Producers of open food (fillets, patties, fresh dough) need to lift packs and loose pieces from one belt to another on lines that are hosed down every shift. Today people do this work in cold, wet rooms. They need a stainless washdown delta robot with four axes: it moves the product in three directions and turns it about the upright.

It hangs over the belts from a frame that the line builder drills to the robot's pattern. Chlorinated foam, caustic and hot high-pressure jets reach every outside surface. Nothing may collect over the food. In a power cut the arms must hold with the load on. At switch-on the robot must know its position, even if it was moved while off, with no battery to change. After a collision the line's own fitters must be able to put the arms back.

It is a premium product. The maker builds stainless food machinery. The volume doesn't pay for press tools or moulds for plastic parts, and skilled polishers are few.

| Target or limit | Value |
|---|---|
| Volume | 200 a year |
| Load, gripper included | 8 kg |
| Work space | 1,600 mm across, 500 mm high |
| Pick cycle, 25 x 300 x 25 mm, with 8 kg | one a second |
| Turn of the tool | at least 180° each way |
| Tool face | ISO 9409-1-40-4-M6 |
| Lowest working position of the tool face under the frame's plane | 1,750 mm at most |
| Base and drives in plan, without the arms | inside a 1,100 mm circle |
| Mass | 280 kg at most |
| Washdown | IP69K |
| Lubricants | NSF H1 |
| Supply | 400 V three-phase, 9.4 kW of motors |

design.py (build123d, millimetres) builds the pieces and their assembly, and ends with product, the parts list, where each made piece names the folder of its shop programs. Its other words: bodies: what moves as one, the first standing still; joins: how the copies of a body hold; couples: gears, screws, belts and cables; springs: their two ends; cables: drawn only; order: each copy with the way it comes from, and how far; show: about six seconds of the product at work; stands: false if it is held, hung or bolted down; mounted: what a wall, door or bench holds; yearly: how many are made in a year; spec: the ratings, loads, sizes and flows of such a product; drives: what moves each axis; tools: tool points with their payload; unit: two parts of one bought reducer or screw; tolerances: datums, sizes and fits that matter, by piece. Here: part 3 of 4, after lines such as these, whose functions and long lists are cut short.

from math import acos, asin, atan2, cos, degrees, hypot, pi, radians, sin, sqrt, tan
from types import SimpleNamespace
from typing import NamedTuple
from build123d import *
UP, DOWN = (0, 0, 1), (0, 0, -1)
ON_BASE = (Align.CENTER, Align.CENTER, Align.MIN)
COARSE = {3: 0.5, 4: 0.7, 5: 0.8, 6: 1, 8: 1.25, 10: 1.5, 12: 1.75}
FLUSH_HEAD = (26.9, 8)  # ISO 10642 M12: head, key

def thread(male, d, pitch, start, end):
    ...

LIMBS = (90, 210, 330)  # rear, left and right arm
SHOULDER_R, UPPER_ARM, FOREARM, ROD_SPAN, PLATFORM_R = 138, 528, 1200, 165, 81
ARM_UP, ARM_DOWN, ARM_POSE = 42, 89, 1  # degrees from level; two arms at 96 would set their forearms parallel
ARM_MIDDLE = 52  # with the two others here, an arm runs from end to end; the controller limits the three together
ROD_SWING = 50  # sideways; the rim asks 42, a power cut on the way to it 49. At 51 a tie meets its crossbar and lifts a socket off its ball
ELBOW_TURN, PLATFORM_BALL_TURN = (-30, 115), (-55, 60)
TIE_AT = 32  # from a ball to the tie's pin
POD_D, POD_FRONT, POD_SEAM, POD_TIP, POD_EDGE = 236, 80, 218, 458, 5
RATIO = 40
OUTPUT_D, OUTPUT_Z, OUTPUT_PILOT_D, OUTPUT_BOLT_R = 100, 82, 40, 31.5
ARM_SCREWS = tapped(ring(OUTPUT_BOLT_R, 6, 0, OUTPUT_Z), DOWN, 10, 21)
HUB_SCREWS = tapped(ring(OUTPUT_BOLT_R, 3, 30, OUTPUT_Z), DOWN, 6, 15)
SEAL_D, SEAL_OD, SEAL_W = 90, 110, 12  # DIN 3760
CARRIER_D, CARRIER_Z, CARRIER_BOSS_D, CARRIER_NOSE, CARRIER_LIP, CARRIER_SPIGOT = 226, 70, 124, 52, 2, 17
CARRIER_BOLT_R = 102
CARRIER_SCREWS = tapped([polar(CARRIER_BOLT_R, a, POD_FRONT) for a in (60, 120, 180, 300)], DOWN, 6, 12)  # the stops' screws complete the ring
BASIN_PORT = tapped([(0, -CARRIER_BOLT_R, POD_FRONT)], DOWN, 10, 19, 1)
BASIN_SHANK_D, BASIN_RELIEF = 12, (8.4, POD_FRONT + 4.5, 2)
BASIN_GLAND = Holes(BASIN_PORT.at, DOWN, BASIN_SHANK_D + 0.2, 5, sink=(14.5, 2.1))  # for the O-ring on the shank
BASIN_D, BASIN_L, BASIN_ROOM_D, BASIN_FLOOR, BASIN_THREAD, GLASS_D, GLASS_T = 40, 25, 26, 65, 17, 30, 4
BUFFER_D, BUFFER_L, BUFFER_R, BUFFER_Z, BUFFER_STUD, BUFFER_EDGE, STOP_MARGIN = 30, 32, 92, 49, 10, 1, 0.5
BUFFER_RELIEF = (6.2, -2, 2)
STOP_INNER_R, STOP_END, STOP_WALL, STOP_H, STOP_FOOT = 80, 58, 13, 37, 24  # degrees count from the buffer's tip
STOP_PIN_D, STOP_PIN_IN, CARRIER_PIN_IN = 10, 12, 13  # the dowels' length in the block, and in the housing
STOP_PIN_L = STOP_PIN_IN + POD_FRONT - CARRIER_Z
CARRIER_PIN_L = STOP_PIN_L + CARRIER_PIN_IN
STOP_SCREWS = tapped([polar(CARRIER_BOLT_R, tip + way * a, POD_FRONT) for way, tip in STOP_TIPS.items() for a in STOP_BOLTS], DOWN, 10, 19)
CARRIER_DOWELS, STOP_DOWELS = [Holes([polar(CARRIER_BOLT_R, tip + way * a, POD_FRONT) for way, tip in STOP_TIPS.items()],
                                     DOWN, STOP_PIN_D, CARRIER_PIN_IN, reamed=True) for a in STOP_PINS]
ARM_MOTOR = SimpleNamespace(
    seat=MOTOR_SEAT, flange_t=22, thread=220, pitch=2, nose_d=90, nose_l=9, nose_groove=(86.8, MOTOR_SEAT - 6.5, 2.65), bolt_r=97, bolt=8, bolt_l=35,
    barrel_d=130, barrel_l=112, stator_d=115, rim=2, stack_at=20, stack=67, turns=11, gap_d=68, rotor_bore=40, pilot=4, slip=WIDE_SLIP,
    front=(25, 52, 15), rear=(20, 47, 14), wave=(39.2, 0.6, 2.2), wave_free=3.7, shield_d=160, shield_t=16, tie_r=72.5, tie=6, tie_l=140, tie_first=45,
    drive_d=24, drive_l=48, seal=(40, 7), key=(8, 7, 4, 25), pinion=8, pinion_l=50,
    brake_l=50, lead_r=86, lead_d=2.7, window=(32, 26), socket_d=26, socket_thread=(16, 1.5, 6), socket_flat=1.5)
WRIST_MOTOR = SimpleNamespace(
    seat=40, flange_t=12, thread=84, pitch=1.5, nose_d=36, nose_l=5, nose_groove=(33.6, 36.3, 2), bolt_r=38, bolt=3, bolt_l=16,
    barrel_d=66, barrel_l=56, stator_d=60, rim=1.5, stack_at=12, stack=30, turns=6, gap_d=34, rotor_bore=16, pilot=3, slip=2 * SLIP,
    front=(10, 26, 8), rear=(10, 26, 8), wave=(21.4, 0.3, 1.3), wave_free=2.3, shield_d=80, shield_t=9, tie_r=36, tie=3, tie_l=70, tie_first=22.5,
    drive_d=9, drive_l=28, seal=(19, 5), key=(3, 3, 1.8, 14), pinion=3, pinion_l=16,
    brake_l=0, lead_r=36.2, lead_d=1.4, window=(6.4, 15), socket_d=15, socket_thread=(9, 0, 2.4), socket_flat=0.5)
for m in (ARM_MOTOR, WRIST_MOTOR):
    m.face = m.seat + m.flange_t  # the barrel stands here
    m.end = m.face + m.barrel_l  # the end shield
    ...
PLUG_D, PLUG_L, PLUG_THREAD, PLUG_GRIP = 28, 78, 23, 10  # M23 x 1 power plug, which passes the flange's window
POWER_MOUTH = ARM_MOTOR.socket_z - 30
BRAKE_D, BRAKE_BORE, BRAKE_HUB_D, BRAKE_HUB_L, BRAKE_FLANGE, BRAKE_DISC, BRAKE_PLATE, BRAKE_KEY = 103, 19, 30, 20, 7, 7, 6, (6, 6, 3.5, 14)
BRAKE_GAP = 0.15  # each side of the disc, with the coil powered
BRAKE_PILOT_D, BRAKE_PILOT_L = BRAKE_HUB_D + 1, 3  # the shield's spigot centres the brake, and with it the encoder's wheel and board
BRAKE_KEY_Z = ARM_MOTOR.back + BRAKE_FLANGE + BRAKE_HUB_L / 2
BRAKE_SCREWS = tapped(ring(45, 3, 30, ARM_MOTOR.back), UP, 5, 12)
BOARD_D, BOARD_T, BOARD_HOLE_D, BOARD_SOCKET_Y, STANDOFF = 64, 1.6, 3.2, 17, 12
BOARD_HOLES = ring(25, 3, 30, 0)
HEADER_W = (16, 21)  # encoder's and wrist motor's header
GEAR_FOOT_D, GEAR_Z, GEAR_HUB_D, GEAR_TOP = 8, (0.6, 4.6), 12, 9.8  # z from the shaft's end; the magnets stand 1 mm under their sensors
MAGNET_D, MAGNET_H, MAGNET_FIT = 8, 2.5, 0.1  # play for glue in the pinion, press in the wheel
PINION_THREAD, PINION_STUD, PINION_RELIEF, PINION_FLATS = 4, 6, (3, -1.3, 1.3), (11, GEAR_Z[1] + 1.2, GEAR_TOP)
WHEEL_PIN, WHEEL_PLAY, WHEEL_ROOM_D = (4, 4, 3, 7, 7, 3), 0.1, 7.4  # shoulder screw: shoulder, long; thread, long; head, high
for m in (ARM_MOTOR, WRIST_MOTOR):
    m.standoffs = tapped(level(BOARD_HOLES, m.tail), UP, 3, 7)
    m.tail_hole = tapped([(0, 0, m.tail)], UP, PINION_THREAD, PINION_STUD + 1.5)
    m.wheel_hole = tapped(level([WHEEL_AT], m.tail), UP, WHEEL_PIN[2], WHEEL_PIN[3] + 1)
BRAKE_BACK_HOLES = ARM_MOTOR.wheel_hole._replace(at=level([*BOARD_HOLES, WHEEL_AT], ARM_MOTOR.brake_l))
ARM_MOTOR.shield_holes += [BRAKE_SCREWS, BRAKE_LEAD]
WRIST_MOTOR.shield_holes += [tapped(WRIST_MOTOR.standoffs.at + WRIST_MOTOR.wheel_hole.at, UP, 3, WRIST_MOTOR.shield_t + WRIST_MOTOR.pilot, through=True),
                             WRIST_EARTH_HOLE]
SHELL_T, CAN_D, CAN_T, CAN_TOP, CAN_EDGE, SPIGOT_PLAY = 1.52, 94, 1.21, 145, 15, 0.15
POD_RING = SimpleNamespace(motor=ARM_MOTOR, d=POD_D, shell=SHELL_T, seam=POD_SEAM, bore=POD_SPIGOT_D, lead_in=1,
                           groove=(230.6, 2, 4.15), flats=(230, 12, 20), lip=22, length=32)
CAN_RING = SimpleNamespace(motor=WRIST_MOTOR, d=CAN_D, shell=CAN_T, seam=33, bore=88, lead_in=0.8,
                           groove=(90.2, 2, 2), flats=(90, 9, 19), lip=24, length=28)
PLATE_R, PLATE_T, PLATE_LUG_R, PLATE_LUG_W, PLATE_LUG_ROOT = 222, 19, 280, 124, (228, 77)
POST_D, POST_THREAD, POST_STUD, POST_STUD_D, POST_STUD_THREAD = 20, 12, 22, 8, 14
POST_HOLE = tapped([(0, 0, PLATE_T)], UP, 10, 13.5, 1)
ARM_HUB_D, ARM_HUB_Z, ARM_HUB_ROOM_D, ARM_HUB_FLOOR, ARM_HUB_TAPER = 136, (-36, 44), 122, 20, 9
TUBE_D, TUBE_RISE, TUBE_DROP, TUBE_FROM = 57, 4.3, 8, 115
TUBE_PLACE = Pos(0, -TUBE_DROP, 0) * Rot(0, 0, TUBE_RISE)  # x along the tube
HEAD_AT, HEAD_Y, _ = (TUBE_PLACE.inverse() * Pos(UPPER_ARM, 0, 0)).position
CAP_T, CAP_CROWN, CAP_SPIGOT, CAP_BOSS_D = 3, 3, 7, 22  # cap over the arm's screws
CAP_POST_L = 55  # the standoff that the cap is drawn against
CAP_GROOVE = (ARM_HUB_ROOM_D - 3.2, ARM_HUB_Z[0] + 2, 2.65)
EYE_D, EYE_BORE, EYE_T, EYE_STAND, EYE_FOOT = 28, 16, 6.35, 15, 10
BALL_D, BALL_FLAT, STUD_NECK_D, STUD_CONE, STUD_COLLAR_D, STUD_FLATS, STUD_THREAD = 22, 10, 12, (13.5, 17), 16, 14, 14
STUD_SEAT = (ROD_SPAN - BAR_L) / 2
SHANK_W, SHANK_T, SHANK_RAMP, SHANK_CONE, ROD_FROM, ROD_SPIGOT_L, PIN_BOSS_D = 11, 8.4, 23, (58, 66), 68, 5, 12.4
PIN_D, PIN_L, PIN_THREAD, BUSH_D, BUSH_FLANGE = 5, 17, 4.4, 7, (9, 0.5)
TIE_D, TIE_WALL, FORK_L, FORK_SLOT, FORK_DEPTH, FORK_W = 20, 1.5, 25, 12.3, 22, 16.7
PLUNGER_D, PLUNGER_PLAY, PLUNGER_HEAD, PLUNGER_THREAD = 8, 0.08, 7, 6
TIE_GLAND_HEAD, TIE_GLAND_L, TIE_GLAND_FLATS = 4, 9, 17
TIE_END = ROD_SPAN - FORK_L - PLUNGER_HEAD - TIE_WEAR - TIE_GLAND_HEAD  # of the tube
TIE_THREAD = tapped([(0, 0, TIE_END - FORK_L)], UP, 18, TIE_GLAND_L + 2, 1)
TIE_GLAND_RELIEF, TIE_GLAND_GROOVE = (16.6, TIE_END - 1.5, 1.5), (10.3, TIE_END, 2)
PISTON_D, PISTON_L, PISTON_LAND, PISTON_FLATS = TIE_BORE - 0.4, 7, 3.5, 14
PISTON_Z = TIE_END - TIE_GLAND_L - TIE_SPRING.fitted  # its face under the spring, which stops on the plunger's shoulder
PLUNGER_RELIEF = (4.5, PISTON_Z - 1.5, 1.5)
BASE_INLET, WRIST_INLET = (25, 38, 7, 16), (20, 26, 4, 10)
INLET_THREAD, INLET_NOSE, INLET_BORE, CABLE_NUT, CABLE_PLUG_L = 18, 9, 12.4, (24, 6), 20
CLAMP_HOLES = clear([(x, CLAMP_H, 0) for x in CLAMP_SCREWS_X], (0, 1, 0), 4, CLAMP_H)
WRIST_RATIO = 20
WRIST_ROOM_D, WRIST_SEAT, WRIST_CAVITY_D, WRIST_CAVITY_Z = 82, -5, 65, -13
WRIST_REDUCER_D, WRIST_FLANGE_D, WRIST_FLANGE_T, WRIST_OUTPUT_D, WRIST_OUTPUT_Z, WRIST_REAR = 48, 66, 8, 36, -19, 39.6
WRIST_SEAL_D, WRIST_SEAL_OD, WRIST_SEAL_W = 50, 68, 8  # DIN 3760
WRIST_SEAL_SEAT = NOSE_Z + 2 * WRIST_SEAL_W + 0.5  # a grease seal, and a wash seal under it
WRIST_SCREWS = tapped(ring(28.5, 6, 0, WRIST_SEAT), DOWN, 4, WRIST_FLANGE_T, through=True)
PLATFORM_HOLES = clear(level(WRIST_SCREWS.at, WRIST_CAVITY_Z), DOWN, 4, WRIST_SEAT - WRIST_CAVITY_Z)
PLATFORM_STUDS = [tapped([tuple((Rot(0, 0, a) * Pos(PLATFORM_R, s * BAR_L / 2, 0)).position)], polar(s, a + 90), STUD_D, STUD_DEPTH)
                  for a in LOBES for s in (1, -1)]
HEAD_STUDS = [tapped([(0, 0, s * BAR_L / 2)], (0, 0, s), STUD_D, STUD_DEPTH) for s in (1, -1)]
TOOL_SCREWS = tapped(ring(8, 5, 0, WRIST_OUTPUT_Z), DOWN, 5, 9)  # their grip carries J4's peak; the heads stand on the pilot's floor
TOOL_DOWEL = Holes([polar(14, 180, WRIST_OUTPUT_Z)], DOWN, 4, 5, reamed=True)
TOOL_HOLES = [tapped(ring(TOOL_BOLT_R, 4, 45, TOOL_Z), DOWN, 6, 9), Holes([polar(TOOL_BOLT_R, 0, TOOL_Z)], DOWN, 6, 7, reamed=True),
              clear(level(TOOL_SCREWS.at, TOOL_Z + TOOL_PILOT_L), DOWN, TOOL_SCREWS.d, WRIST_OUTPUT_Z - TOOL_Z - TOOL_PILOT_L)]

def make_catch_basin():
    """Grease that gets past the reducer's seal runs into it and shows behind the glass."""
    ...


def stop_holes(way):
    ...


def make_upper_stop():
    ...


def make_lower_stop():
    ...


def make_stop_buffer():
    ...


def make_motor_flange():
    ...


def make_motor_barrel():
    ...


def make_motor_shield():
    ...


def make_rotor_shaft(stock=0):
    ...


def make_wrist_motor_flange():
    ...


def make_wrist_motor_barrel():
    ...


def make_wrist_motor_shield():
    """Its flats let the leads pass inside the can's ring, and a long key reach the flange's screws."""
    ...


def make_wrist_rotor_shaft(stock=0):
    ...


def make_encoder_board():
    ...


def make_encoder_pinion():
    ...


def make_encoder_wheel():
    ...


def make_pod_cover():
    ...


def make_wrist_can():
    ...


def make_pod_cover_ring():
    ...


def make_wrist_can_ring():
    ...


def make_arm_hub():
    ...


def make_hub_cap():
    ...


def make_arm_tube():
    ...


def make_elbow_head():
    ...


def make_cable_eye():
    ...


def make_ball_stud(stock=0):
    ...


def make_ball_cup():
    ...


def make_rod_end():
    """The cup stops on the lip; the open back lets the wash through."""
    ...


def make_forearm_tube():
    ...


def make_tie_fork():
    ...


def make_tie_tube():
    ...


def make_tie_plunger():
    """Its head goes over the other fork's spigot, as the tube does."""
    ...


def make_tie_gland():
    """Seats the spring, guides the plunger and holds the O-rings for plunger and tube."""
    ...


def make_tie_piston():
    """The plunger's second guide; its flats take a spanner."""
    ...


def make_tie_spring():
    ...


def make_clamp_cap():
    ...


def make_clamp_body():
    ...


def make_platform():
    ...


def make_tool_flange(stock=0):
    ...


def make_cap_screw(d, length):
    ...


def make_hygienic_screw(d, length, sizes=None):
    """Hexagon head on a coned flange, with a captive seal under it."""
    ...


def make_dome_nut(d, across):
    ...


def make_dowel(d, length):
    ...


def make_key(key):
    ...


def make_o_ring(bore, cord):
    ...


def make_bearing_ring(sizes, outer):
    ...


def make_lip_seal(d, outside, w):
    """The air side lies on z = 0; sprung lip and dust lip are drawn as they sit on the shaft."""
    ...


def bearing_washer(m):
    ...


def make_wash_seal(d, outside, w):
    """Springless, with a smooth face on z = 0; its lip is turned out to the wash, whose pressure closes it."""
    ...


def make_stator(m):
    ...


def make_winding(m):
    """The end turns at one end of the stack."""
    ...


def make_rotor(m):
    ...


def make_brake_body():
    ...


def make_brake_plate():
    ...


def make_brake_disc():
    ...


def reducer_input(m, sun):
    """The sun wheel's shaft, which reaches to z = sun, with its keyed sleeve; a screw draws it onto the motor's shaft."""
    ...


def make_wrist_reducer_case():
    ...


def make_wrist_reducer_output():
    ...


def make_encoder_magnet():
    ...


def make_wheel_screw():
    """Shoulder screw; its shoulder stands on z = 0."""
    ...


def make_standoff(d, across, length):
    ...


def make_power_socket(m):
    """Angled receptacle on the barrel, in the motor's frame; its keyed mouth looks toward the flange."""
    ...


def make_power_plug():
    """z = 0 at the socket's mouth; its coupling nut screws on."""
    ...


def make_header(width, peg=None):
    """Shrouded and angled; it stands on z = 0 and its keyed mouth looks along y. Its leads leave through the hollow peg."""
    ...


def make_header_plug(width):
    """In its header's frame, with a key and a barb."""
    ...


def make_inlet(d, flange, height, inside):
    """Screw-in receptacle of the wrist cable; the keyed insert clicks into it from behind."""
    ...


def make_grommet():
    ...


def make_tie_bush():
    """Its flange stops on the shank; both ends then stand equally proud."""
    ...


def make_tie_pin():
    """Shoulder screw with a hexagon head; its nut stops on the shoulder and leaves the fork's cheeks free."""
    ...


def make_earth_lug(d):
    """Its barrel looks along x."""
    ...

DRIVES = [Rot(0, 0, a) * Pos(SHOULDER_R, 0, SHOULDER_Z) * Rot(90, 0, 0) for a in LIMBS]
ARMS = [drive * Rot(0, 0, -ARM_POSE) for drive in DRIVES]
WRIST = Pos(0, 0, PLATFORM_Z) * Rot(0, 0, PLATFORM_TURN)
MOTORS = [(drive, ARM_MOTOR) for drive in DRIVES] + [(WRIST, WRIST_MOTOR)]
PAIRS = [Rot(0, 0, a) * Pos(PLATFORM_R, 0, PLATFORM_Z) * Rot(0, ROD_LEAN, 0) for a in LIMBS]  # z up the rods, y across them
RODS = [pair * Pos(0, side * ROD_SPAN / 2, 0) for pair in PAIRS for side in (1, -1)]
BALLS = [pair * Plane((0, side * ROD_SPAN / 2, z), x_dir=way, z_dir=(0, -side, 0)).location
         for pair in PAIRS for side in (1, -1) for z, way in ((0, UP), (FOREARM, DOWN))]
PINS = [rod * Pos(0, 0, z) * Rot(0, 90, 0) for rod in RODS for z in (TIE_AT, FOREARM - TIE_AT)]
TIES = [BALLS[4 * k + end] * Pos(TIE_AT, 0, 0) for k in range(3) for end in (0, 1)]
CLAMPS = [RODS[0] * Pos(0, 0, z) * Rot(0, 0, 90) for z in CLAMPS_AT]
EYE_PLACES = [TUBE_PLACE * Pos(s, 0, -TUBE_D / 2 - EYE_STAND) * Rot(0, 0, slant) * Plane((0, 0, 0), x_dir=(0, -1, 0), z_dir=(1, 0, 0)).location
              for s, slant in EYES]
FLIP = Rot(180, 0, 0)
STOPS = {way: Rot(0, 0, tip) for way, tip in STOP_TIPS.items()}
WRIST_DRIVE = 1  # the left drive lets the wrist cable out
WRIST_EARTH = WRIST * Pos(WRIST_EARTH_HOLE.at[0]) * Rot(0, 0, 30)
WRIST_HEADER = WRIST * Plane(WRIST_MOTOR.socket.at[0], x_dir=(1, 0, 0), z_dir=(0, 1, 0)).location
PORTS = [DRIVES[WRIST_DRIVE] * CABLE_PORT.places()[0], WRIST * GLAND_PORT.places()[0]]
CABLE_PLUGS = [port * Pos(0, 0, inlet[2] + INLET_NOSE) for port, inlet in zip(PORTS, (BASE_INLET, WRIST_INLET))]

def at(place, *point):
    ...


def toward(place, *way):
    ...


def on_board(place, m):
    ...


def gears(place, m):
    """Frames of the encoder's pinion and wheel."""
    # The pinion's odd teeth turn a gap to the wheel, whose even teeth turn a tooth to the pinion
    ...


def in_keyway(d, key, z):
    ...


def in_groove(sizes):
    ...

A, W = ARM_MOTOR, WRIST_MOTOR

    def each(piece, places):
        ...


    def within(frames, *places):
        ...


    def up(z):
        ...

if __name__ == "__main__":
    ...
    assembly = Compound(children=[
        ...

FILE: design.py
        *each(make_hygienic_screw(6, 20), within(DRIVES, *CARRIER_SCREWS.places(POD_FRONT - CARRIER_Z))),  # Carrier screw
        *each(make_o_ring(BASIN_SHANK_D, 1.5), within(DRIVES, *BASIN_GLAND.places(-BASIN_GLAND.sink[1] / 2))),  # Basin O-ring
        *each(make_catch_basin(), within(DRIVES, Pos(0, -CARRIER_BOLT_R, 0))),  # Catch basin
        *each(Cylinder(GLASS_D / 2 - 0.05, GLASS_T, align=ON_BASE), within(DRIVES, Pos(0, -CARRIER_BOLT_R, CARRIER_Z - BASIN_L))),  # Basin glass
        *each(make_dowel(STOP_PIN_D, STOP_PIN_L), within(DRIVES, *STOP_DOWELS.places())),  # Stop dowel
        *each(make_upper_stop(), within(DRIVES, STOPS[1])),  # Upper stop
        *each(make_lower_stop(), within(DRIVES, STOPS[-1])),  # Lower stop
        *each(make_stop_buffer(), within(DRIVES, *[place * stop_holes(way)[1].places()[0] for way, place in STOPS.items()])),  # Stop buffer
        *each(make_hygienic_screw(10, 50), within(DRIVES, *STOP_SCREWS.places(POD_FRONT - CARRIER_Z + STOP_FOOT))),  # Stop screw
        *each(make_motor_flange(), DRIVES),  # Motor flange
        *each(make_o_ring(87, 2), within(DRIVES, in_groove(A.nose_groove))),  # Motor O-ring
        *each(make_cap_screw(A.bolt, A.bolt_l), within(DRIVES, *A.bolts.places(A.flange_t))),  # Motor screw
        *each(make_lip_seal(A.drive_d, *A.seal), within(DRIVES, up(A.seat - A.nose_l + A.seal[1]) * FLIP)),  # Motor seal
        *each(make_motor_barrel(), DRIVES),  # Motor barrel
        *each(make_stator(A), within(DRIVES, up(A.stack_z))),  # Stator
        *each(make_winding(A), within(DRIVES, up(A.stack_z) * FLIP, up(A.stack_z + A.stack))),  # Winding
        *each(make_rotor(A), within(DRIVES, up(A.stack_z))),  # Rotor
        *each(make_rotor_shaft(), DRIVES),  # Rotor shaft
        *each(make_key(A.key), within(DRIVES, in_keyway(A.drive_d, A.key, A.key_z))),  # Drive key
        *each(make_bearing_ring(A.front, False), within(DRIVES, up(A.front_z))),  # Front bearing inner
        *each(make_bearing_ring(A.front, True), within(DRIVES, up(A.front_z))),  # Front bearing outer
        *each(make_bearing_ring(A.rear, False), within(DRIVES, up(A.rear_z))),  # Rear bearing inner
        *each(make_bearing_ring(A.rear, True), within(DRIVES, up(A.rear_z))),  # Rear bearing outer
        *each(bearing_washer(A), within(DRIVES, up(A.rear_z + A.rear[2]))),  # Wave washer
        *each(make_motor_shield(), DRIVES),  # Motor shield
        *each(make_cap_screw(A.tie, A.tie_l), within(DRIVES, *A.ties.places(A.back - A.face))),  # Motor tie screw
        *each(make_key(BRAKE_KEY), within(DRIVES, in_keyway(BRAKE_BORE, BRAKE_KEY, BRAKE_KEY_Z))),  # Brake key
        *each(make_brake_body(), within(DRIVES, up(A.back))),  # Brake body
        *each(make_brake_plate(), within(DRIVES, up(A.back + BRAKE_FLANGE + BRAKE_DISC + 2 * BRAKE_GAP))),  # Brake plate
        *each(make_brake_disc(), within(DRIVES, up(A.back + BRAKE_FLANGE + BRAKE_GAP))),  # Brake disc
        *each(make_cap_screw(5, 60), within(DRIVES, *BRAKE_SCREWS.places(A.brake_l))),  # Brake screw
        *each(make_power_socket(A), DRIVES),  # Power socket
        *each(make_power_plug(), within(DRIVES, Pos(0, A.lead_r, POWER_MOUTH))),  # Power plug
        *each(make_encoder_pinion(), [gears(*motor)[0] for motor in MOTORS]),  # Encoder pinion
        *each(make_encoder_wheel(), [gears(*motor)[1] for motor in MOTORS]),  # Encoder wheel
        *each(make_wheel_screw(), [gears(*motor)[1] for motor in MOTORS]),  # Encoder wheel screw
        *each(make_encoder_magnet(), [gear * up(GEAR_TOP - MAGNET_H) for motor in MOTORS for gear in gears(*motor)]),  # Encoder magnet
        *each(make_standoff(3, 5.5, STANDOFF), [place * p for place, m in MOTORS for p in m.standoffs.places()]),  # Standoff

        *each(make_encoder_board(), [on_board(*motor) * Rot(0, 180, 0) for motor in MOTORS]),  # Encoder board
        *each(make_cap_screw(3, 6), [on_board(*motor) * Pos(p) for motor in MOTORS for p in BOARD_HOLES]),  # Board screw
        *each(make_header(HEADER_W[0]), [on_board(*motor) * Pos(0, BOARD_SOCKET_Y, 0) for motor in MOTORS]),  # Encoder socket
        *each(make_header_plug(HEADER_W[0]), [on_board(*motor) * Pos(0, BOARD_SOCKET_Y, 0) for motor in MOTORS]),  # Encoder plug
        *each(make_o_ring(225, 3), within(DRIVES, up(POD_SEAM) * in_groove(POD_RING.groove))),  # Pod O-ring
        *each(make_pod_cover_ring(), within(DRIVES, up(POD_SEAM))),  # Pod cover ring
        *each(make_pod_cover(), within(DRIVES, up(POD_TIP - SHELL_T) * FLIP)),  # Pod cover
        *each(make_arm_hub(), ARMS),  # Arm hub
        *each(make_cap_screw(10, 80), within(ARMS, *ARM_SCREWS.places(OUTPUT_Z - ARM_HUB_FLOOR))),  # Arm screw
        *each(make_standoff(8, 13, CAP_POST_L), within(ARMS, up(ARM_HUB_FLOOR) * FLIP)),  # Cap standoff
        *each(make_hub_cap(), ARMS),  # Hub cap
        *each(make_o_ring(119, 2), within(ARMS, in_groove(CAP_GROOVE))),  # Cap O-ring
        *each(make_hygienic_screw(8, 20), within(ARMS, up(ARM_HUB_Z[0] - CAP_T - CAP_CROWN) * FLIP)),  # Cap screw
        *each(make_arm_tube(), within(ARMS, TUBE_PLACE * Pos(TUBE_FROM, 0, 0) * Rot(0, 90, 0))),  # Arm tube
        *each(make_elbow_head(), within(ARMS, TUBE_PLACE * Pos(HEAD_AT, HEAD_Y, 0))),  # Elbow head
        *each(make_cable_eye(), within(ARMS, *[p * up(-EYE_T / 2) for p in EYE_PLACES])),  # Cable eye
        *each(make_grommet(), within(ARMS[:1], *[p * up(-EYE_T / 2) for p in EYE_PLACES])),  # Eye grommet
        *each(make_ball_stud(), BALLS),  # Ball stud
        *each(make_ball_cup(), BALLS),  # Ball cup
        *each(make_rod_end(), BALLS),  # Rod end
        *each(make_forearm_tube(), within(RODS, up(ROD_FROM))),  # Forearm tube
        *each(make_tie_bush(), within(BALLS, Pos(TIE_AT, 0, 0) * Rot(-90, 0, 0))),  # Tie bush
        *each(make_tie_fork(), within(BALLS, Pos(TIE_AT, 0, 0))),  # Tie fork
        *each(make_tie_tube(), within(TIES, up(FORK_L))),  # Tie tube
        *each(make_tie_plunger(), TIES),  # Tie plunger
        *each(make_tie_gland(), TIES),  # Tie gland
        *each(make_o_ring(PLUNGER_D, 1.5), within(TIES, in_groove(TIE_GLAND_GROOVE))),  # Tie O-ring
        *each(make_o_ring(16.5, 1), within(TIES, in_groove(TIE_GLAND_RELIEF))),  # Gland O-ring
        *each(make_tie_spring(), within(TIES, up(PISTON_Z))),  # Tie spring
        *each(make_tie_piston(), TIES),  # Tie piston
        *each(make_tie_pin(), within(PINS, up(FORK_W / 2))),  # Tie pin
        *each(make_dome_nut(4, 7), within(PINS, up(FORK_W / 2 - PIN_L) * FLIP)),  # Tie nut
        *each(make_clamp_cap(), CLAMPS),  # Clamp cap
        *each(make_clamp_body(), within(CLAMPS, FLIP)),  # Clamp body
        *each(make_hygienic_screw(4, 30), within(CLAMPS, *CLAMP_HOLES.places())),  # Clamp screw
        WRIST * make_platform(),  # Platform-1
        PORTS[1] * make_inlet(*WRIST_INLET),  # Wrist receptacle-1
        WRIST * make_wrist_reducer_case(),  # Wrist reducer case-1
        WRIST * make_wrist_reducer_output(),  # Wrist reducer output-1
        WRIST * reducer_input(W, WRIST_SEAT + 0.2),  # Wrist reducer input-1
        WRIST * up(W.pinion_seat) * FLIP * make_cap_screw(W.pinion, W.pinion_l),  # Wrist pinion screw-1
        *each(make_cap_screw(4, 16), within([WRIST], *PLATFORM_HOLES.places())),  # Wrist reducer screw
        WRIST * up(WRIST_SEAL_SEAT - WRIST_SEAL_W) * make_lip_seal(WRIST_SEAL_D, WRIST_SEAL_OD, WRIST_SEAL_W),  # Wrist seal-1
        WRIST * up(WRIST_SEAL_SEAT - 2 * WRIST_SEAL_W) * make_wash_seal(WRIST_SEAL_D, WRIST_SEAL_OD, WRIST_SEAL_W),  # Wrist wash seal-1
        WRIST * make_tool_flange(),  # Tool flange-1
        WRIST * TOOL_DOWEL.places(-TOOL_DOWEL.depth)[0] * make_dowel(4, 10),  # Tool flange dowel-1
        *each(make_cap_screw(TOOL_SCREWS.d, 20), within([WRIST], *TOOL_HOLES[-1].places())),  # Tool flange screw
        WRIST * make_wrist_motor_flange(),  # Wrist motor flange-1
        WRIST * in_groove(W.nose_groove) * make_o_ring(33.5, 1.5),  # Wrist motor O-ring-1
        *each(make_cap_screw(W.bolt, W.bolt_l), within([WRIST], *W.bolts.places(W.flange_t))),  # Wrist motor screw
        WRIST * up(W.seat - W.nose_l + W.seal[1]) * FLIP * make_lip_seal(W.drive_d, *W.seal),  # Wrist motor seal-1
        WRIST * make_wrist_motor_barrel(),  # Wrist motor barrel-1
        WRIST * up(W.stack_z) * make_stator(W),  # Wrist stator-1
        *each(make_winding(W), within([WRIST], up(W.stack_z) * FLIP, up(W.stack_z + W.stack))),  # Wrist winding
        WRIST * up(W.stack_z) * make_rotor(W),  # Wrist rotor-1
        WRIST * make_wrist_rotor_shaft(),  # Wrist rotor shaft-1
        WRIST * in_keyway(W.drive_d, W.key, W.key_z) * make_key(W.key),  # Wrist drive key-1
        *each(make_bearing_ring(W.front, False), within([WRIST], up(W.front_z), up(W.rear_z))),  # Wrist bearing inner
        *each(make_bearing_ring(W.front, True), within([WRIST], up(W.front_z), up(W.rear_z))),  # Wrist bearing outer
        WRIST * up(W.rear_z + W.rear[2]) * bearing_washer(W),  # Wrist wave washer-1
        WRIST * make_wrist_motor_shield(),  # Wrist motor shield-1
        *each(make_cap_screw(W.tie, W.tie_l), within([WRIST], *W.ties.places(W.back - W.face))),  # Wrist motor tie screw
        WRIST_HEADER * make_header(HEADER_W[1], W.socket_thread),  # Wrist power socket-1
        WRIST_HEADER * make_header_plug(HEADER_W[1]),  # Wrist power plug-1
        WRIST_EARTH * make_earth_lug(3),  # Wrist earth lug-1
        WRIST_EARTH * up(0.5) * make_cap_screw(3, 6),  # Wrist earth screw-1
        WRIST * up(CAN_RING.seam) * in_groove(CAN_RING.groove) * make_o_ring(87.5, 1.5),  # Wrist can O-ring-1
        WRIST * up(CAN_RING.seam) * make_wrist_can_ring(),  # Wrist can ring-1
        WRIST * up(CAN_TOP - CAN_T) * FLIP * make_wrist_can(),  # Wrist can-1
    ])


# ---- The product
BRIGHT = "polished stainless steel"
CHROMED = "polished stainless steel, seal track hard-chromed and ground"


def made(name, material="stainless steel 316", finish=BRIGHT, **more):
    return {name: {"folder": name.lower().replace(" ", "_"), "material": material, "finish": finish, **more}}


def bought(names, what, material=None, finish=None, **more):
    return {name: {"bought": what, **({"material": material} if material else {}), **({"finish": finish} if finish else {}), **more}
            for name in names.split(", ")}


def stainless(name, what, d, length, pitch=None):
    return bought(name, what, "stainless steel 316", BRIGHT, threads=[thread(True, d, pitch or COARSE[d], 0, -length)])


def hygienic(name, d, length):
    return stainless(name, f"hygienic hexagon flange screw M{d}x{length}, A4-80, with captive EPDM seal", d, length)


def dowel(name, d, length):
    return bought(name, f"hardened dowel pin {d} m6 x {length}, stainless steel, ISO 8734", "stainless steel 420", "bright steel")


def threads(*patterns):
    return [t for holes in patterns if holes.pitch for t in holes.threads()]


def key_name(key):
    return f"parallel key DIN6885 A {key[0]} x {key[1]} x {key[3]}, steel C45"


def ball_bearing(name, number, sizes):
    return bought(f"{name} bearing inner, {name} bearing outer",
                  "sealed deep groove ball bearing {}-2RS, {} x {} x {}, NSF H1 grease".format(number, *sizes), "bearing steel 100Cr6", "bright steel")


def power_socket_threads(m):
    (stem, pitch, length), foot = m.socket_thread, m.socket.at[0][1]
    return [thread(True, stem, pitch, (0, foot, m.socket_z), (0, foot - length, m.socket_z)),
            thread(True, PLUG_THREAD, 1, (0, m.lead_r, POWER_MOUTH), (0, m.lead_r, POWER_MOUTH + PLUG_GRIP + 2))]


def inlet(name, sizes):
    d, _, height, inside = sizes
    return bought(name, f"hygienic screw-in connector socket M{d} x 1.5, keyed, 4 power and 6 signal contacts, 250 V 9 A, IP69K", "stainless steel 316", BRIGHT,
                  threads=[thread(True, d, 1.5, 0, -inside), thread(True, INLET_THREAD, 1, height, height + INLET_NOSE)])


def ring_threads(r):
    return [thread(False, r.motor.thread, r.motor.pitch, r.motor.seat - r.seam + 1, r.length)]


def wash_seal(name, d, outside, w, grams):
    return bought(name, f"washdown shaft seal {d} x {outside} x {w}, springless food-grade PTFE lip in a 316 case, IP69K", "PTFE", "grey plastic", grams=grams)


def motor_pieces(m, word, kit, grams, bearing):

    def named(text):
        return (word + text).capitalize()

    alloy = ("aluminium 6061-T6", "black anodised aluminium")
    return {
        **made(named("motor flange"), *alloy, threads=[thread(True, m.thread, m.pitch, m.seat, m.face), *threads(*m.flange_holes)]),
        **made(named("motor barrel"), *alloy), **made(named("motor shield"), *alloy), **made(named("rotor shaft"), "steel C45", "blackened steel"),
        **bought(named("stator"), kit, "laminated silicon steel", "steel", grams=grams[0]),
        **bought(named("winding"), kit, "copper, potted", "copper", grams=grams[1]),
        **bought(named("rotor"), kit, "steel ring with neodymium magnets", "nickel", grams=grams[2]),
        **bought(named("drive key"), key_name(m.key), "steel C45", "bright steel"),
        **bought(named("wave washer"), f"wave spring washer for bearing {bearing}, {m.wave[1]} thick, free height {m.wave_free}, fitted {m.wave[2]}",
                 "spring steel", "bright steel", flexible=True),
        **bought(named("motor screw"), f"ISO4762 M{m.bolt}x{m.bolt_l}"), **bought(named("motor tie screw"), f"ISO4762 M{m.tie}x{m.tie_l}"),
        **bought(named("motor seal"), f"rotary shaft seal {m.drive_d} x {m.seal[0]} x {m.seal[1]}, type AS, FKM", "rubber FKM", "black rubber"),
        **bought(named("pinion screw"), f"ISO4762 M{m.pinion}x{m.pinion_l}"),
    }


REDUCER = (f"planetary reducer 140 with output flange on tapered rollers, high-torque build, {RATIO} to 1, "
           "350 N m, 630 N m peak, 2,400 N m emergency stop, NSF H1 grease")
WRIST_REDUCER = f"planetary reducer 48 with output flange on crossed rollers, {WRIST_RATIO} to 1, 19 N m, 38 N m peak, NSF H1 grease"
BRAKE = f"spring-applied holding brake 12 N m, 24 V 25 W, bore 19, 103 x 50, with flange, centring bore {BRAKE_PILOT_D} H7 and encoder holes"
RUBBER, ACETAL, BRASS = ("rubber EPDM", "black rubber"), ("acetal (POM)", "white plastic"), ("brass C360", "brass")
BEARING_PLASTIC = (ACETAL[0], "beige plastic")  # unfilled food grade, which runs dry on the ground balls
CRUSH_PLASTIC = ("HDPE", "grey plastic")  # the food grade of ultra-high molecular weight
PIECES = {
    **made("Base plate", threads=threads(POST_HOLE)), **made("Dome"), **made("Dome crown"),
    **made("Dome post", threads=[thread(True, 10, 1, PLATE_T - POST_THREAD, PLATE_T - 2)]),
    **bought("Dome O-ring", "O-ring 397 x 4, food-grade EPDM, 70 Shore A", *RUBBER), **made("Neck gasket", *RUBBER), **made("Carrier gasket", *RUBBER),
    **bought("Pod O-ring", "ORING 225x3", "rubber FKM"), **bought("Wrist can O-ring", "ORING 87.5x1.5", "rubber FKM"),
    **bought("Motor O-ring", "ORING 87x2", "rubber FKM"), **bought("Wrist motor O-ring", "ORING 33.5x1.5", "rubber FKM"),
    **made("Drive housing", threads=threads(BASIN_PORT)), **made("Seal carrier"), **made("Output hub", finish=CHROMED),
    **made("Catch basin", threads=[thread(True, BASIN_PORT.d, BASIN_PORT.pitch, sum(BASIN_RELIEF[1:]), POD_FRONT + BASIN_THREAD)]),
    **made("Upper stop"), **made("Lower stop"), **hygienic("Stop screw", 10, 50),
    **made("Stop buffer", *CRUSH_PLASTIC, threads=[thread(True, 8, 1.25, BUFFER_RELIEF[1], -BUFFER_STUD)]),
    **dowel("Carrier dowel", STOP_PIN_D, CARRIER_PIN_L), **dowel("Stop dowel", STOP_PIN_D, STOP_PIN_L), **dowel("Hub dowel", 8, 70),
    **made("Pod cover"), **made("Pod cover ring", threads=ring_threads(POD_RING)),
    **made("Wrist can"), **made("Wrist can ring", threads=ring_threads(CAN_RING)),
    **made("Arm hub"), **made("Hub cap"), **made("Arm tube"), **made("Elbow head", threads=threads(*HEAD_STUDS)), **made("Cable eye"),
    **made("Ball stud", threads=[thread(True, 10, 1.5, STUD_SEAT + 2.5, STUD_SEAT + STUD_THREAD)]),
    **made("Ball cup", *BEARING_PLASTIC), **made("Rod end"), **made("Forearm tube"), **made("Tie fork"), **made("Tie tube", threads=threads(TIE_THREAD)),
    **made("Tie plunger", threads=[thread(True, PLUNGER_THREAD, 1, PISTON_Z - PISTON_L, PLUNGER_RELIEF[1])]),
    **made("Tie gland", ACETAL[0], "grey plastic", threads=[thread(True, TIE_THREAD.d, TIE_THREAD.pitch, TIE_END - TIE_GLAND_L, TIE_GLAND_RELIEF[1])]),
    **made("Tie piston", *BRASS, threads=[thread(False, PLUNGER_THREAD, 1, PISTON_Z - PISTON_L, PISTON_Z)]),
    **made("Tie spring", "stainless steel 304"), **bought("Tie O-ring", "ORING 8x1.5", "rubber FKM"), **bought("Gland O-ring", "ORING 16.5x1", "rubber FKM"),
    **made("Clamp cap", *ACETAL), **made("Clamp body", *ACETAL),
    **made("Platform", threads=threads(*PLATFORM_STUDS)), **made("Tool flange", finish=CHROMED), **made("Encoder board", "FR4", "green"),
    **made("Encoder pinion", *BRASS, threads=[thread(True, PINION_THREAD, 0.7, PINION_RELIEF[1], -PINION_STUD)]), **made("Encoder wheel", *ACETAL),
    **motor_pieces(ARM_MOTOR, "", "frameless servo motor 115 x 67, bore 40, 400 V 3 kW, 9.5 N m, 6.5 A, 4,500 rpm at most, with thermistor",
                   (2900, 380, 1130), 6204),
    **motor_pieces(WRIST_MOTOR, "wrist ", "frameless servo motor 60 x 30, bore 16, 200 V 400 W, 1.27 N m, 2.6 A, 6,000 rpm at most, with thermistor",
                   (370, 45, 145), 6000),
    **bought("Power socket", "angled power receptacle M23, 8 poles, 630 V 30 A", "brass", "nickel-plated", grams=90, threads=power_socket_threads(ARM_MOTOR)),
    **bought("Power plug", "keyed cable plug M23, 8 poles, 630 V 30 A", "brass", "nickel-plated", grams=140,
             threads=[thread(False, PLUG_THREAD, 1, 0, PLUG_GRIP)]),
    **bought("Wrist power socket", "shrouded angled receptacle with hollow peg and flying leads, 6 poles, 3 mm pitch, 600 V 5 A", "PA6", "black plastic"),
    **bought("Wrist power plug", "keyed latching crimp plug, 6 poles, 3 mm pitch, 600 V 5 A", "PA6", "black plastic"),
    **bought("Wrist earth lug", "ring terminal M3, 0.5 mm2", "copper", "tin"), **bought("Wrist earth screw", "ISO4762 M3x6", "stainless steel 316", BRIGHT),
    **bought("Reducer case", REDUCER, "alloy steel", "grey steel", grams=9300),
    **bought("Reducer output", REDUCER, "alloy steel", "bright steel", grams=2900, threads=threads(ARM_SCREWS, HUB_SCREWS)),
    **bought("Reducer input", REDUCER, "alloy steel", "bright steel", grams=540),
    **bought("Wrist reducer case", WRIST_REDUCER, "alloy steel", "grey steel", grams=620, threads=threads(WRIST_SCREWS)),
    **bought("Wrist reducer output", WRIST_REDUCER, "alloy steel", "bright steel", grams=140, threads=threads(TOOL_SCREWS)),
    **bought("Wrist reducer input", WRIST_REDUCER, "alloy steel", "bright steel", grams=35),
    **bought("Brake body", BRAKE, "mild steel S235", "zinc steel", grams=1400, threads=threads(BRAKE_BACK_HOLES)),
    **bought("Brake plate", BRAKE, "mild steel S235", "grey steel", grams=348),
    **bought("Brake disc", BRAKE, "steel hub, aluminium disc with linings", "black linings", grams=144),
    **bought("Brake key", key_name(BRAKE_KEY), "steel C45", "bright steel"),
    **ball_bearing("Front", 6205, ARM_MOTOR.front), **ball_bearing("Rear", 6204, ARM_MOTOR.rear), **ball_bearing("Wrist", 6000, WRIST_MOTOR.front),
    **bought("Shoulder seal", "rotary shaft seal 90 x 110 x 12, type AS, food-grade FKM, stainless spring", "rubber FKM", "black rubber", grams=80),
    **bought("Wrist seal", "rotary shaft seal 50 x 68 x 8, type AS, food-grade FKM", "rubber FKM", "black rubber", grams=28),
    **wash_seal("Shoulder wash seal", SEAL_D, SEAL_OD, SEAL_W, 110), **wash_seal("Wrist wash seal", WRIST_SEAL_D, WRIST_SEAL_OD, WRIST_SEAL_W, 35),
    **bought("Hub O-ring", "ORING 87x2", "rubber FKM"), **bought("Carrier O-ring", "ORING 179x3", "rubber FKM"),
    **bought("Cap O-ring", "ORING 119x2", "rubber FKM"), **bought("Basin O-ring", "ORING 12x1.5", "rubber FKM"),
    **bought("Basin glass", "toughened sight glass disc 30 x 4", "glass", "clear"),
    **bought("Dome washer", "bonded seal M8, stainless steel with EPDM lip", "stainless steel 316", BRIGHT),
    **bought("Dome nut", "DIN1587 M8", "stainless steel 316", BRIGHT), **bought("Tie nut", "DIN1587 M4", "stainless steel 316", BRIGHT),
    **hygienic("Receptacle screw", 4, 12),
    **bought("Neck screw", "countersunk sealing screw M12x35, head to ISO 10642, A4-80, with captive EPDM O-ring", "stainless steel 316", BRIGHT,
             threads=[thread(True, 12, 1.75, (12 - FLUSH_HEAD[0]) / 2, -35)]),
    **hygienic("Carrier screw", 6, 20), **hygienic("Cap screw", 8, 20), **hygienic("Clamp screw", 4, 30),
    **stainless("Drain plug", "hygienic screw plug M12x1.5, with captive FKM seal", 12, 8, 1.5),
    **stainless("Port plug", "hygienic vent plug M25x1.5, PTFE membrane under its cap, IP69K, with captive EPDM seal", 25, 8, 1.5),
    **inlet("Base receptacle", BASE_INLET), **inlet("Wrist receptacle", WRIST_INLET),
    **bought("Wrist cable plug", "hygienic moulded-on plug, keyed, 4 power and 6 signal contacts, 250 V 9 A, IP69K", "stainless steel 316", BRIGHT,
             grams=35, threads=[thread(False, INLET_THREAD, 1, 0, 1 - INLET_NOSE)]),
    **bought("Tie pin", "shoulder screw 5 x 17, M4, hexagon head, A4", "stainless steel 316",
             BRIGHT, threads=[thread(True, 4, 0.7, -PIN_L, -PIN_L - PIN_THREAD)]),
    **bought("Tie bush", "flanged plain bush 5 x 7 x 12, food-grade polymer", "acetal (POM)", "white plastic"),
    **bought("Earth screw", "ISO4762 M6x10", "stainless steel 316", BRIGHT), **bought("Reducer screw", "ISO4762 M8x20"),
    **bought("Hub screw", "ISO4762 M6x45"), **bought("Arm screw", "ISO4762 M10x80"), **bought("Brake screw", "ISO4762 M5x60"),
    **bought("Board screw", "ISO4762 M3x6"), **bought("Wrist reducer screw", "ISO4762 M4x16", "stainless steel 316", BRIGHT),
    **stainless("Tool flange screw", "socket head sealing screw M5x20, A4-80, with captive FKM O-ring", TOOL_SCREWS.d, 20),
    **bought("Neck dowel", "ISO2338 8x20"), **bought("Tool flange dowel", "ISO2338 4x10"),
    **bought("Standoff", f"male-female hexagon standoff M3 x {STANDOFF} + 6, 5.5 across flats, brass", "brass", "brass",
             grams=2.67, threads=[thread(True, 3, 0.5, -0.75, -6), thread(False, 3, 0.5, STANDOFF, STANDOFF - 6)]),
    **bought("Cap standoff", f"male-female hexagon standoff M8 x {CAP_POST_L} + 16, 13 across flats, A4", "stainless steel 316", BRIGHT,
             threads=[thread(True, 8, 1.25, -1.9, -16), thread(False, 8, 1.25, CAP_POST_L, CAP_POST_L - 16)]),
    **bought("Encoder magnet", f"encoder magnet {MAGNET_D} x {MAGNET_H}, diametral, N35SH", "neodymium", "nickel", grams=0.94),
    **bought("Encoder wheel screw", "shoulder screw {} x {}, M{}, A4".format(*WHEEL_PIN), "stainless steel 316", BRIGHT,
             threads=[thread(True, WHEEL_PIN[2], 0.5, -1.5, -WHEEL_PIN[3])]),
    **bought("Encoder socket", "shrouded angled header, 6 poles, 2 mm pitch", "PA6", "white plastic"),
    **bought("Encoder plug", "keyed latching crimp plug, 6 poles, 2 mm pitch", "PA6", "white plastic"),
    **bought("Main receptacle", "flanged circular receptacle size 32, 48 contacts 500 V 13 A and a leading earth contact for 4 mm2, IP69K, with back shell and gasket",
             "stainless steel 316", BRIGHT, grams=450),
    **bought("Eye grommet", "split grommet, 12 mm bore, for a 16 mm hole in 6.35 mm plate, food-grade EPDM", "rubber EPDM", "grey rubber"),
    **bought("Earth lug", "ring terminal M6, 4 mm2", "copper", "tin"),
}


def of(k, *names):
    """The copies of limb k; "Screw 4" has four on each limb."""
    found = []
    for name in names:
        piece, _, count = name.rpartition(" ") if name[-1].isdigit() else (name, "", 1)
        found += [f"{piece}-{k * int(count) + i + 1}" for i in range(int(count))]
    return found


def put(copies, place=Pos(), way=UP, travel=30):
    return {"put": copies, "from": toward(place, *way), "travel": travel}


def group(name, *steps):
    return {"group": name, "steps": list(steps)}


def one_by_one(copies, *how):
    return [put([copy], *how) for copy in copies]


def motor_of(k):
    """Names of the copies in motor k; the fourth is the wrist's."""
    def own(*names):
        return of(k, *names) if k < 3 else of(0, *["Wrist " + n[0].lower() + n[1:] for n in names])

    rings = [of(k, f"{end} bearing inner", f"{end} bearing outer") if k < 3 else of(i, "Wrist bearing inner", "Wrist bearing outer")
             for i, end in enumerate(("Front", "Rear"))]
    return own, *rings


def motor_steps(k):
    (place, m), (own, front, rear) = MOTORS[k], motor_of(k)
    long, magnets = m.tail - m.pinion_seat + 20, of(k, "Encoder magnet 2")
    before = [
        group(f"rotor {k}", {"put": own("Rotor shaft")}, put(own("Rotor"), place, UP, long), put(front, place, DOWN, long), put(rear, place, UP, long)),
        group(f"front {k}", {"put": own("Motor flange")}, put(own("Motor seal"), place, DOWN), put(own("Motor O-ring"), place, DOWN),
              put([f"@rotor {k}"], place, UP, long), put(own("Drive key"), place, (0, 1, 0)),
              put(own("Reducer input"), place, DOWN, m.drive_l), put(own("Pinion screw"), place, DOWN, long / 2)),
        group(f"stator {k}", {"put": own("Motor barrel")}, put(own("Stator", "Winding 2"), place, UP, long), put(own("Power socket"), place, (0, 1, 0))),
        group(f"pinion {k}", {"put": of(k, "Encoder pinion")}, put(magnets[:1], place)),
        group(f"board {k}", {"put": of(k, "Encoder board")}, put(of(k, "Encoder socket"), place)),
    ]
    steps = [put([f"@stator {k}"], place, UP, long), put(own("Wave washer"), place, UP, long),
             put(own("Motor shield"), place, UP, long), put(own("Motor tie screw 4"), place, UP, m.tie_l + 5)]
    if m.brake_l:
        steps += [put(of(k, "Brake key"), place, (0, 1, 0), 90),
                  put(of(k, "Brake body", "Brake plate", "Brake disc"), place, UP, 60), put(of(k, "Brake screw 3"), place, UP, 65),
                  put(own("Power plug"), place, DOWN, long)]
    else:
        steps += [put(["Wrist earth lug-1"]), put(["Wrist earth screw-1"])]
    return before, steps + [put([f"@pinion {k}"], place), *one_by_one(of(k, "Encoder wheel", "Encoder wheel screw") + magnets[1:], place),
                            put(of(k, "Standoff 3"), place), put([f"@board {k}"], place), put(of(k, "Board screw 3"), place)]


def drive_steps(k):
    d, arm, (before, motor) = DRIVES[k], ARMS[k], motor_steps(k)
    port = ["Base receptacle-1"] if k == WRIST_DRIVE else [f"Port plug-{1 + k // 2}"]
    return [
        *before, group(f"motor {k}", {"put": [f"@front {k}"]}, *motor),
        group(f"arm {k}", {"put": of(k, "Arm hub")}, put(of(k, "Arm tube"), arm * TUBE_PLACE, (1, 0, 0)),
              put(of(k, "Elbow head"), arm * TUBE_PLACE, (1, 0, 0)), put(of(k, "Cable eye 2"), arm, DOWN)),
        group(f"carrier {k}", {"put": of(k, "Seal carrier")}, *one_by_one(of(k, "Shoulder wash seal", "Shoulder seal"), d, UP, 50),
              put(of(k, "Carrier O-ring", "Carrier gasket"), d)),
        *[group(f"stop {k}.{i}", {"put": [block]}, put([buffer], d * STOPS[way], (0, -way, 0)), put([pin], d))
          for i, (way, block, buffer, pin) in enumerate(zip(STOPS, of(k, "Upper stop", "Lower stop"), of(k, "Stop buffer 2"), of(k, "Stop dowel 2")))],
        group(f"basin {k}", {"put": of(k, "Catch basin")}, put(of(k, "Basin glass"), d, DOWN)),
        group(f"cap {k}", {"put": of(k, "Hub cap")}, put(of(k, "Cap O-ring"), d)),
        group(f"cover {k}", {"put": of(k, "Pod cover ring")}, put(of(k, "Pod cover"), d), put(of(k, "Pod O-ring"), d, DOWN)),
        group(f"drive {k}", {"put": of(k, "Drive housing")},
              put(of(k, "Reducer case", "Reducer output"), d, DOWN, 150), put(of(k, "Reducer screw 8"), d, DOWN, 60),
              put(of(k, "Hub dowel 3"), d, DOWN), put(of(k, "Output hub"), d, DOWN, 80), put(of(k, "Hub screw 3"), d, DOWN, 80),
              put(of(k, "Basin O-ring"), d, DOWN), put(of(k, "Carrier dowel 2"), d, DOWN), put([f"@carrier {k}"], d, DOWN, 80),
              put(of(k, "Carrier screw 4"), d, DOWN, 80),
              *one_by_one([f"@stop {k}.0", f"@stop {k}.1"], d, DOWN, 60), put(of(k, "Stop screw 4"), d, DOWN, 80),
              put([f"@basin {k}"], d, DOWN, 80), put(of(k, "Drain plug") + port, d, (0, -1, 0)),
              put(of(k, "Hub O-ring"), d, DOWN), put([f"@arm {k}"], d, DOWN, 40),
              put(of(k, "Arm screw 6"), d, DOWN, 150), put(of(k, "Cap standoff"), d, DOWN, 80), put([f"@cap {k}"], d, DOWN), put(of(k, "Cap screw"), d, DOWN),
              put(of(k, "Neck dowel 2"), d, (0, 1, 0)), put(of(k, "Neck gasket"), d, (0, 1, 0))),
        put([f"@drive {k}"], way=DOWN, travel=320), put(of(k, "Neck screw 4"), travel=45),
        put([f"@motor {k}"], d, UP, 120), put(of(k, "Motor screw 4"), d, UP, 220),
    ]


def encoder_plug(k):
    return put(of(k, "Encoder plug"), MOTORS[k][0], (0, 1, 0), 10)


def rod_steps(i):
    rod, inward, ends = RODS[i], (0, 2 * (i % 2) - 1, 0), of(i, "Rod end 2")
    return group(f"rod {i}", {"put": of(i, "Forearm tube")}, put(ends[:1], rod, DOWN), put(ends[1:], rod),
                 *[put(of(j, "Tie bush"), BALLS[j], (0, 1, 0)) for j in (2 * i, 2 * i + 1)], put(of(i, "Ball cup 2"), rod, inward))


def stud_steps(balls):
    return [put(of(j, "Ball stud"), BALLS[j], DOWN) for j in balls]


def on_tie(t, name):
    """The copies at the tube's end and at the plunger's end of tie t."""
    return [f"{name}-{4 * (t // 2) + t % 2 + j}" for j in (1, 3)]


def tie_steps(t):
    """The piston winds the spring up on the plunger; then the gland screws that cartridge into the tube."""
    place, forks = TIES[t], on_tie(t, "Tie fork")
    return [group(f"gland {t}", {"put": of(t, "Tie gland")}, put(of(t, "Tie O-ring"), place), put(of(t, "Gland O-ring"), place, DOWN)),
            group(f"plunger {t}", {"put": of(t, "Tie plunger")}, put(forks[1:], place),
                  *one_by_one([f"@gland {t}", *of(t, "Tie spring", "Tie piston")], place, DOWN, 110)),
            group(f"tie {t}", {"put": of(t, "Tie tube")}, put(forks[:1], place, DOWN), put([f"@plunger {t}"], place, UP, 110))]


def pair_steps(k):
    """The rods are laid on their balls; a spreader opens each tie by 3 mm for its second pin."""
    pair, left, right, both = PAIRS[k], (0, 1, 0), (0, -1, 0), (2 * k, 2 * k + 1)
    pins = [[put(of(i, "Tie pin 2"), pair, (1, 0, 0), 25), put(of(i, "Tie nut 2"), pair, (-1, 0, 0), 10)] for i in both]
    return [*[step for i in both for step in (rod_steps(i), *tie_steps(i))], *stud_steps((4 * k + 1, 4 * k + 3)),
            put([f"@rod {2 * k}"], pair, left, 20), *([put(["@wrist"], pair, right, 20)] if k == 0 else []),
            *one_by_one([f"@tie {t}" for t in both], pair, right, 20), *pins[0], put([f"@rod {2 * k + 1}"], pair, right, 20), *pins[1]]

def order():
    """The harness is laid on the bare plate with its receptacle. Its plugs drop through each neck as that drive comes up,
    are picked out of the open rear room, and go through the window of the motor while that hangs in front of its seat."""
    before, motor = motor_steps(3)
    return [
        {"put": ["Base plate-1"]}, put(["Main receptacle-1"]), put(of(0, "Receptacle screw 4")), put(["Earth lug-1"]), put(["Earth screw-1"]),
        *[step for k in range(3) for step in drive_steps(k)],
        *[step for k in range(3) for step in (encoder_plug(k), put([f"@cover {k}"], DRIVES[k], UP, 240))],
        group("dome", {"put": ["Dome-1"]}, put(["Dome crown-1"], way=DOWN, travel=140)),
        put(["Dome post-1"]), put(["Dome O-ring-1"], travel=140), put(["@dome"], travel=140), put(["Dome washer-1"]), put(["Dome nut-1"]),
        *before, group("can", {"put": ["Wrist can ring-1"]}, put(["Wrist can-1"]), put(["Wrist can O-ring-1"], way=DOWN)),
        group("wrist", {"put": ["Platform-1"]}, put(of(0, "Wrist reducer case", "Wrist reducer output"), travel=80),
              put(of(0, "Wrist reducer screw 6"), way=DOWN, travel=50),
              *one_by_one(["Wrist seal-1", "Wrist wash seal-1"], WRIST, DOWN), put(["Tool flange dowel-1"], way=DOWN), put(["Tool flange-1"], way=DOWN),
              put(of(0, "Tool flange screw 5"), way=DOWN), put(["Wrist receptacle-1"], WRIST, (0, 1, 0)),
              put(["@front 3"], travel=60), put(of(0, "Wrist motor screw 4")), *motor,
              put(["Wrist power plug-1"], WRIST, DOWN, 12), encoder_plug(3), put(["@can"], travel=110), *stud_steps(range(0, 12, 2))),
        *[step for k in range(3) for step in pair_steps(k)],
        *[put(of(i, "Wrist cable plug"), CABLE_PLUGS[i], UP, 15) for i in (0, 1)],
        put(of(0, "Clamp body 2"), CLAMPS[0], (0, -1, 0)), put(of(0, "Clamp cap 2"), CLAMPS[0], (0, 1, 0)),
        put(of(0, "Clamp screw 6"), CLAMPS[0], (0, 1, 0), 45),
        *[put(of(i, "Eye grommet"), ARMS[0] * EYE_PLACES[i], UP, 12) for i in (0, 1)],
    ]


def bodies():
    found = {"base": ["Base plate-1"]}
    studs = of(0, "Ball stud 12")
    for k in range(3):
        found[f"arm {k + 1}"] = of(k, "Arm hub", "Reducer output", "Output hub", "Hub dowel 3", "Hub screw 3", "Hub O-ring", "Arm screw 6",
                                   "Cap standoff", "Hub cap", "Cap O-ring", "Cap screw", "Arm tube", "Elbow head", "Cable eye 2") + studs[4 * k + 1:4 * k + 4:2]
        found[f"rotor {k + 1}"] = of(k, "Rotor shaft", "Rotor", "Drive key", "Brake key", "Brake disc", "Front bearing inner",
                                     "Rear bearing inner", "Reducer input", "Pinion screw", "Encoder pinion") + of(2 * k, "Encoder magnet")
        for t, end in enumerate(("lower", "upper"), 2 * k):  # a tie keeps its length in work, and moves as one
            found[f"{end} tie {k + 1}"] = [copy for name in ("Tie fork", "Tie pin", "Tie nut") for copy in on_tie(t, name)] + of(
                t, "Tie tube", "Tie plunger", "Tie gland", "Tie O-ring", "Gland O-ring", "Tie spring", "Tie piston")
    for k in range(4):
        found[f"encoder wheel {k + 1}"] = of(k, "Encoder wheel") + of(2 * k + 1, "Encoder magnet")
    for i in range(6):
        found[f"rod {i + 1}"] = of(i, "Forearm tube", "Rod end 2", "Ball cup 2", "Tie bush 2")
    found["arm 1"] += of(0, "Eye grommet 2")
    found["rod 1"] += of(0, "Clamp body 2", "Clamp cap 2", "Clamp screw 6")
    found["platform"] = studs[::2] + ["Wrist cable plug-2"] + of(
        3, "Encoder wheel screw", "Standoff 3", "Encoder board", "Board screw 3", "Encoder socket", "Encoder plug") + of(
        0, "Platform", "Wrist receptacle", "Wrist reducer case", "Wrist reducer screw 6", "Wrist seal", "Wrist wash seal", "Wrist motor flange",
        "Wrist motor O-ring", "Wrist motor seal", "Wrist motor screw 4", "Wrist motor barrel", "Wrist stator", "Wrist winding 2", "Wrist bearing outer 2",
        "Wrist wave washer", "Wrist motor shield", "Wrist motor tie screw 4", "Wrist power socket",
        "Wrist power plug", "Wrist earth lug", "Wrist earth screw", "Wrist can O-ring", "Wrist can ring", "Wrist can")
    found["wrist rotor"] = of(0, "Wrist rotor shaft", "Wrist rotor", "Wrist drive key", "Wrist bearing inner 2",
                              "Wrist reducer input", "Wrist pinion screw") + of(3, "Encoder pinion") + of(6, "Encoder magnet")
    found["flange"] = of(0, "Tool flange", "Wrist reducer output", "Tool flange dowel", "Tool flange screw 5")
    return found


def joins():
    # All welds are TIG seams, laid in jigs, all round and blended. The arm tube's are welded right through, on the spigots as backing.
    # Arms, rods and the dome's crown get their seats and holes after welding.
    # Bearings on their k5 seats, m6 dowels, and rubber seals and bushes with their makers' oversize are drawn at nominal size
    # Screws, studs, pistons and encoder pinions go in with food-grade threadlocker, which isn't listed as a join
    # The covers' threads, the O-rings, the ties' insides and the encoders' gears take NSF H1 grease, the motor flanges' seats heat paste.
    found = []

    def join(many, one, how):
        found.extend([copy, *one, how] for copy in many)

    for k in range(4):
        own, front, rear = motor_of(k)
        join([front[0], rear[0]], own("Rotor shaft"), "press")
        join(own("Motor seal"), own("Motor flange"), "press")
        join(own("Rotor"), own("Rotor shaft"), "glue")
        join(own("Stator"), own("Motor barrel"), "glue")
        join(of(2 * k, "Encoder magnet"), of(k, "Encoder pinion"), "glue")
        join(of(2 * k + 1, "Encoder magnet"), of(k, "Encoder wheel"), "press")
        join(of(k, "Encoder socket"), of(k, "Encoder board"), "solder")
        join(of(k, "Encoder plug"), of(k, "Encoder socket"), "snap")
    for k in range(3):
        join(of(k, "Arm hub", "Elbow head", "Cable eye 2"), of(k, "Arm tube"), "weld")
        join(of(k, "Pod cover"), of(k, "Pod cover ring"), "weld")
        join(of(k, "Shoulder wash seal", "Shoulder seal"), of(k, "Seal carrier"), "press")
        join(of(k, "Hub dowel 3"), of(k, "Reducer output"), "press")
        join(of(k, "Carrier dowel 2"), of(k, "Drive housing"), "press")
        for pin, block in zip(of(k, "Stop dowel 2"), of(k, "Upper stop", "Lower stop")):
            join([pin], [block], "press")
        join(of(k, "Basin glass"), of(k, "Catch basin"), "glue")
    for i in range(6):
        join(of(i, "Rod end 2"), of(i, "Forearm tube"), "weld")
        for fork, half in zip(on_tie(i, "Tie fork"), of(i, "Tie tube", "Tie plunger")):
            join([fork], [half], "weld")
    for i in range(12):
        join(of(i, "Tie bush", "Ball cup"), of(i, "Rod end"), "press")
    join(["Dome crown-1"], ["Dome-1"], "weld")
    join(of(0, "Clamp body 2", "Clamp cap 2"), ["Forearm tube-1"], "clamp")
    return found + [["Wrist can-1", "Wrist can ring-1", "weld"], ["Wrist seal-1", "Platform-1", "press"], ["Wrist wash seal-1", "Platform-1", "press"],
                    ["Wrist power socket-1", "Wrist motor barrel-1", "glue"], ["Wrist power plug-1", "Wrist power socket-1", "snap"]]


def joints_and_loops():
    joints, loops, swing = [], [], [-ROD_SWING, ROD_SWING]

    def joint(name, kind, on, moves, place, **more):
        joints.append({"name": name, "type": kind, "on": on, "moves": moves, "at": at(place, 0, 0, 0), "axis": toward(place, *UP), **more})

    for k in range(3):
        n, rods = k + 1, (f"rod {2 * k + 1}", f"rod {2 * k + 2}")
        joint(f"J{n}", "hinge", "base", f"arm {n}", DRIVES[k] * Pos(0, 0, OUTPUT_Z) * FLIP,
              range=[-ARM_UP - ARM_POSE, ARM_DOWN - ARM_POSE], after={f"J{j}": ARM_MIDDLE for j in (1, 2, 3) if j != n})
        joint(f"motor {n}", "hinge", "base", f"rotor {n}", DRIVES[k] * Pos(0, 0, ARM_MOTOR.stack_z) * FLIP)
        for i in (2 * k, 2 * k + 1):
            joint(f"elbow {i + 1}", "ball", f"arm {n}", f"rod {i + 1}", BALLS[2 * i + 1],
                  range={"tilt": swing, "lean": swing, "turn": sorted((-1) ** i * a for a in ELBOW_TURN)})
            if i:
                loops.append({"type": "ball", "between": [f"rod {i + 1}", "platform"], "at": at(BALLS[2 * i], 0, 0, 0), "axis": toward(BALLS[2 * i], *UP)})
        for end, tie in enumerate((f"lower tie {n}", f"upper tie {n}")):
            joint(f"{tie} pin", "hinge", rods[end], tie, PINS[4 * k + 3 * end], range=swing)
            loops.append({"between": [tie, rods[1 - end]], "at": at(PINS[4 * k + 2 - end], 0, 0, 0), "axis": toward(PINS[4 * k], *UP)})
    joint("platform ball", "ball", "rod 1", "platform", BALLS[0], range={"tilt": swing, "lean": swing, "turn": list(PLATFORM_BALL_TURN)})
    joint("J4", "hinge", "platform", "flange", WRIST * Pos(0, 0, WRIST_OUTPUT_Z), range=[-360, 360])
    joint("motor 4", "hinge", "platform", "wrist rotor", WRIST * Pos(0, 0, WRIST_MOTOR.stack_z))
    for k, motor in enumerate(MOTORS):
        on, sense = ("base", FLIP) if k < 3 else ("platform", Pos())
        joint(f"encoder wheel {k + 1}", "hinge", on, f"encoder wheel {k + 1}", gears(*motor)[1] * Pos(0, 0, WHEEL_PIN[1] / 2) * sense)
    return {"joints": joints, "loops": loops}


def reach(x, y, depth, turn, seconds):
    move = {"J4": turn}
    for k, a in enumerate(map(radians, LIMBS)):
        out, across = x * cos(a) + y * sin(a) + PLATFORM_R - SHOULDER_R, y * cos(a) - x * sin(a)
        span = hypot(out, depth)
        move[f"J{k + 1}"] = round(degrees(atan2(depth, out) - acos((UPPER_ARM**2 + span**2 + across**2 - FOREARM**2) / (2 * UPPER_ARM * span))) - ARM_POSE, 2)
    return {"move": move, "seconds": seconds}
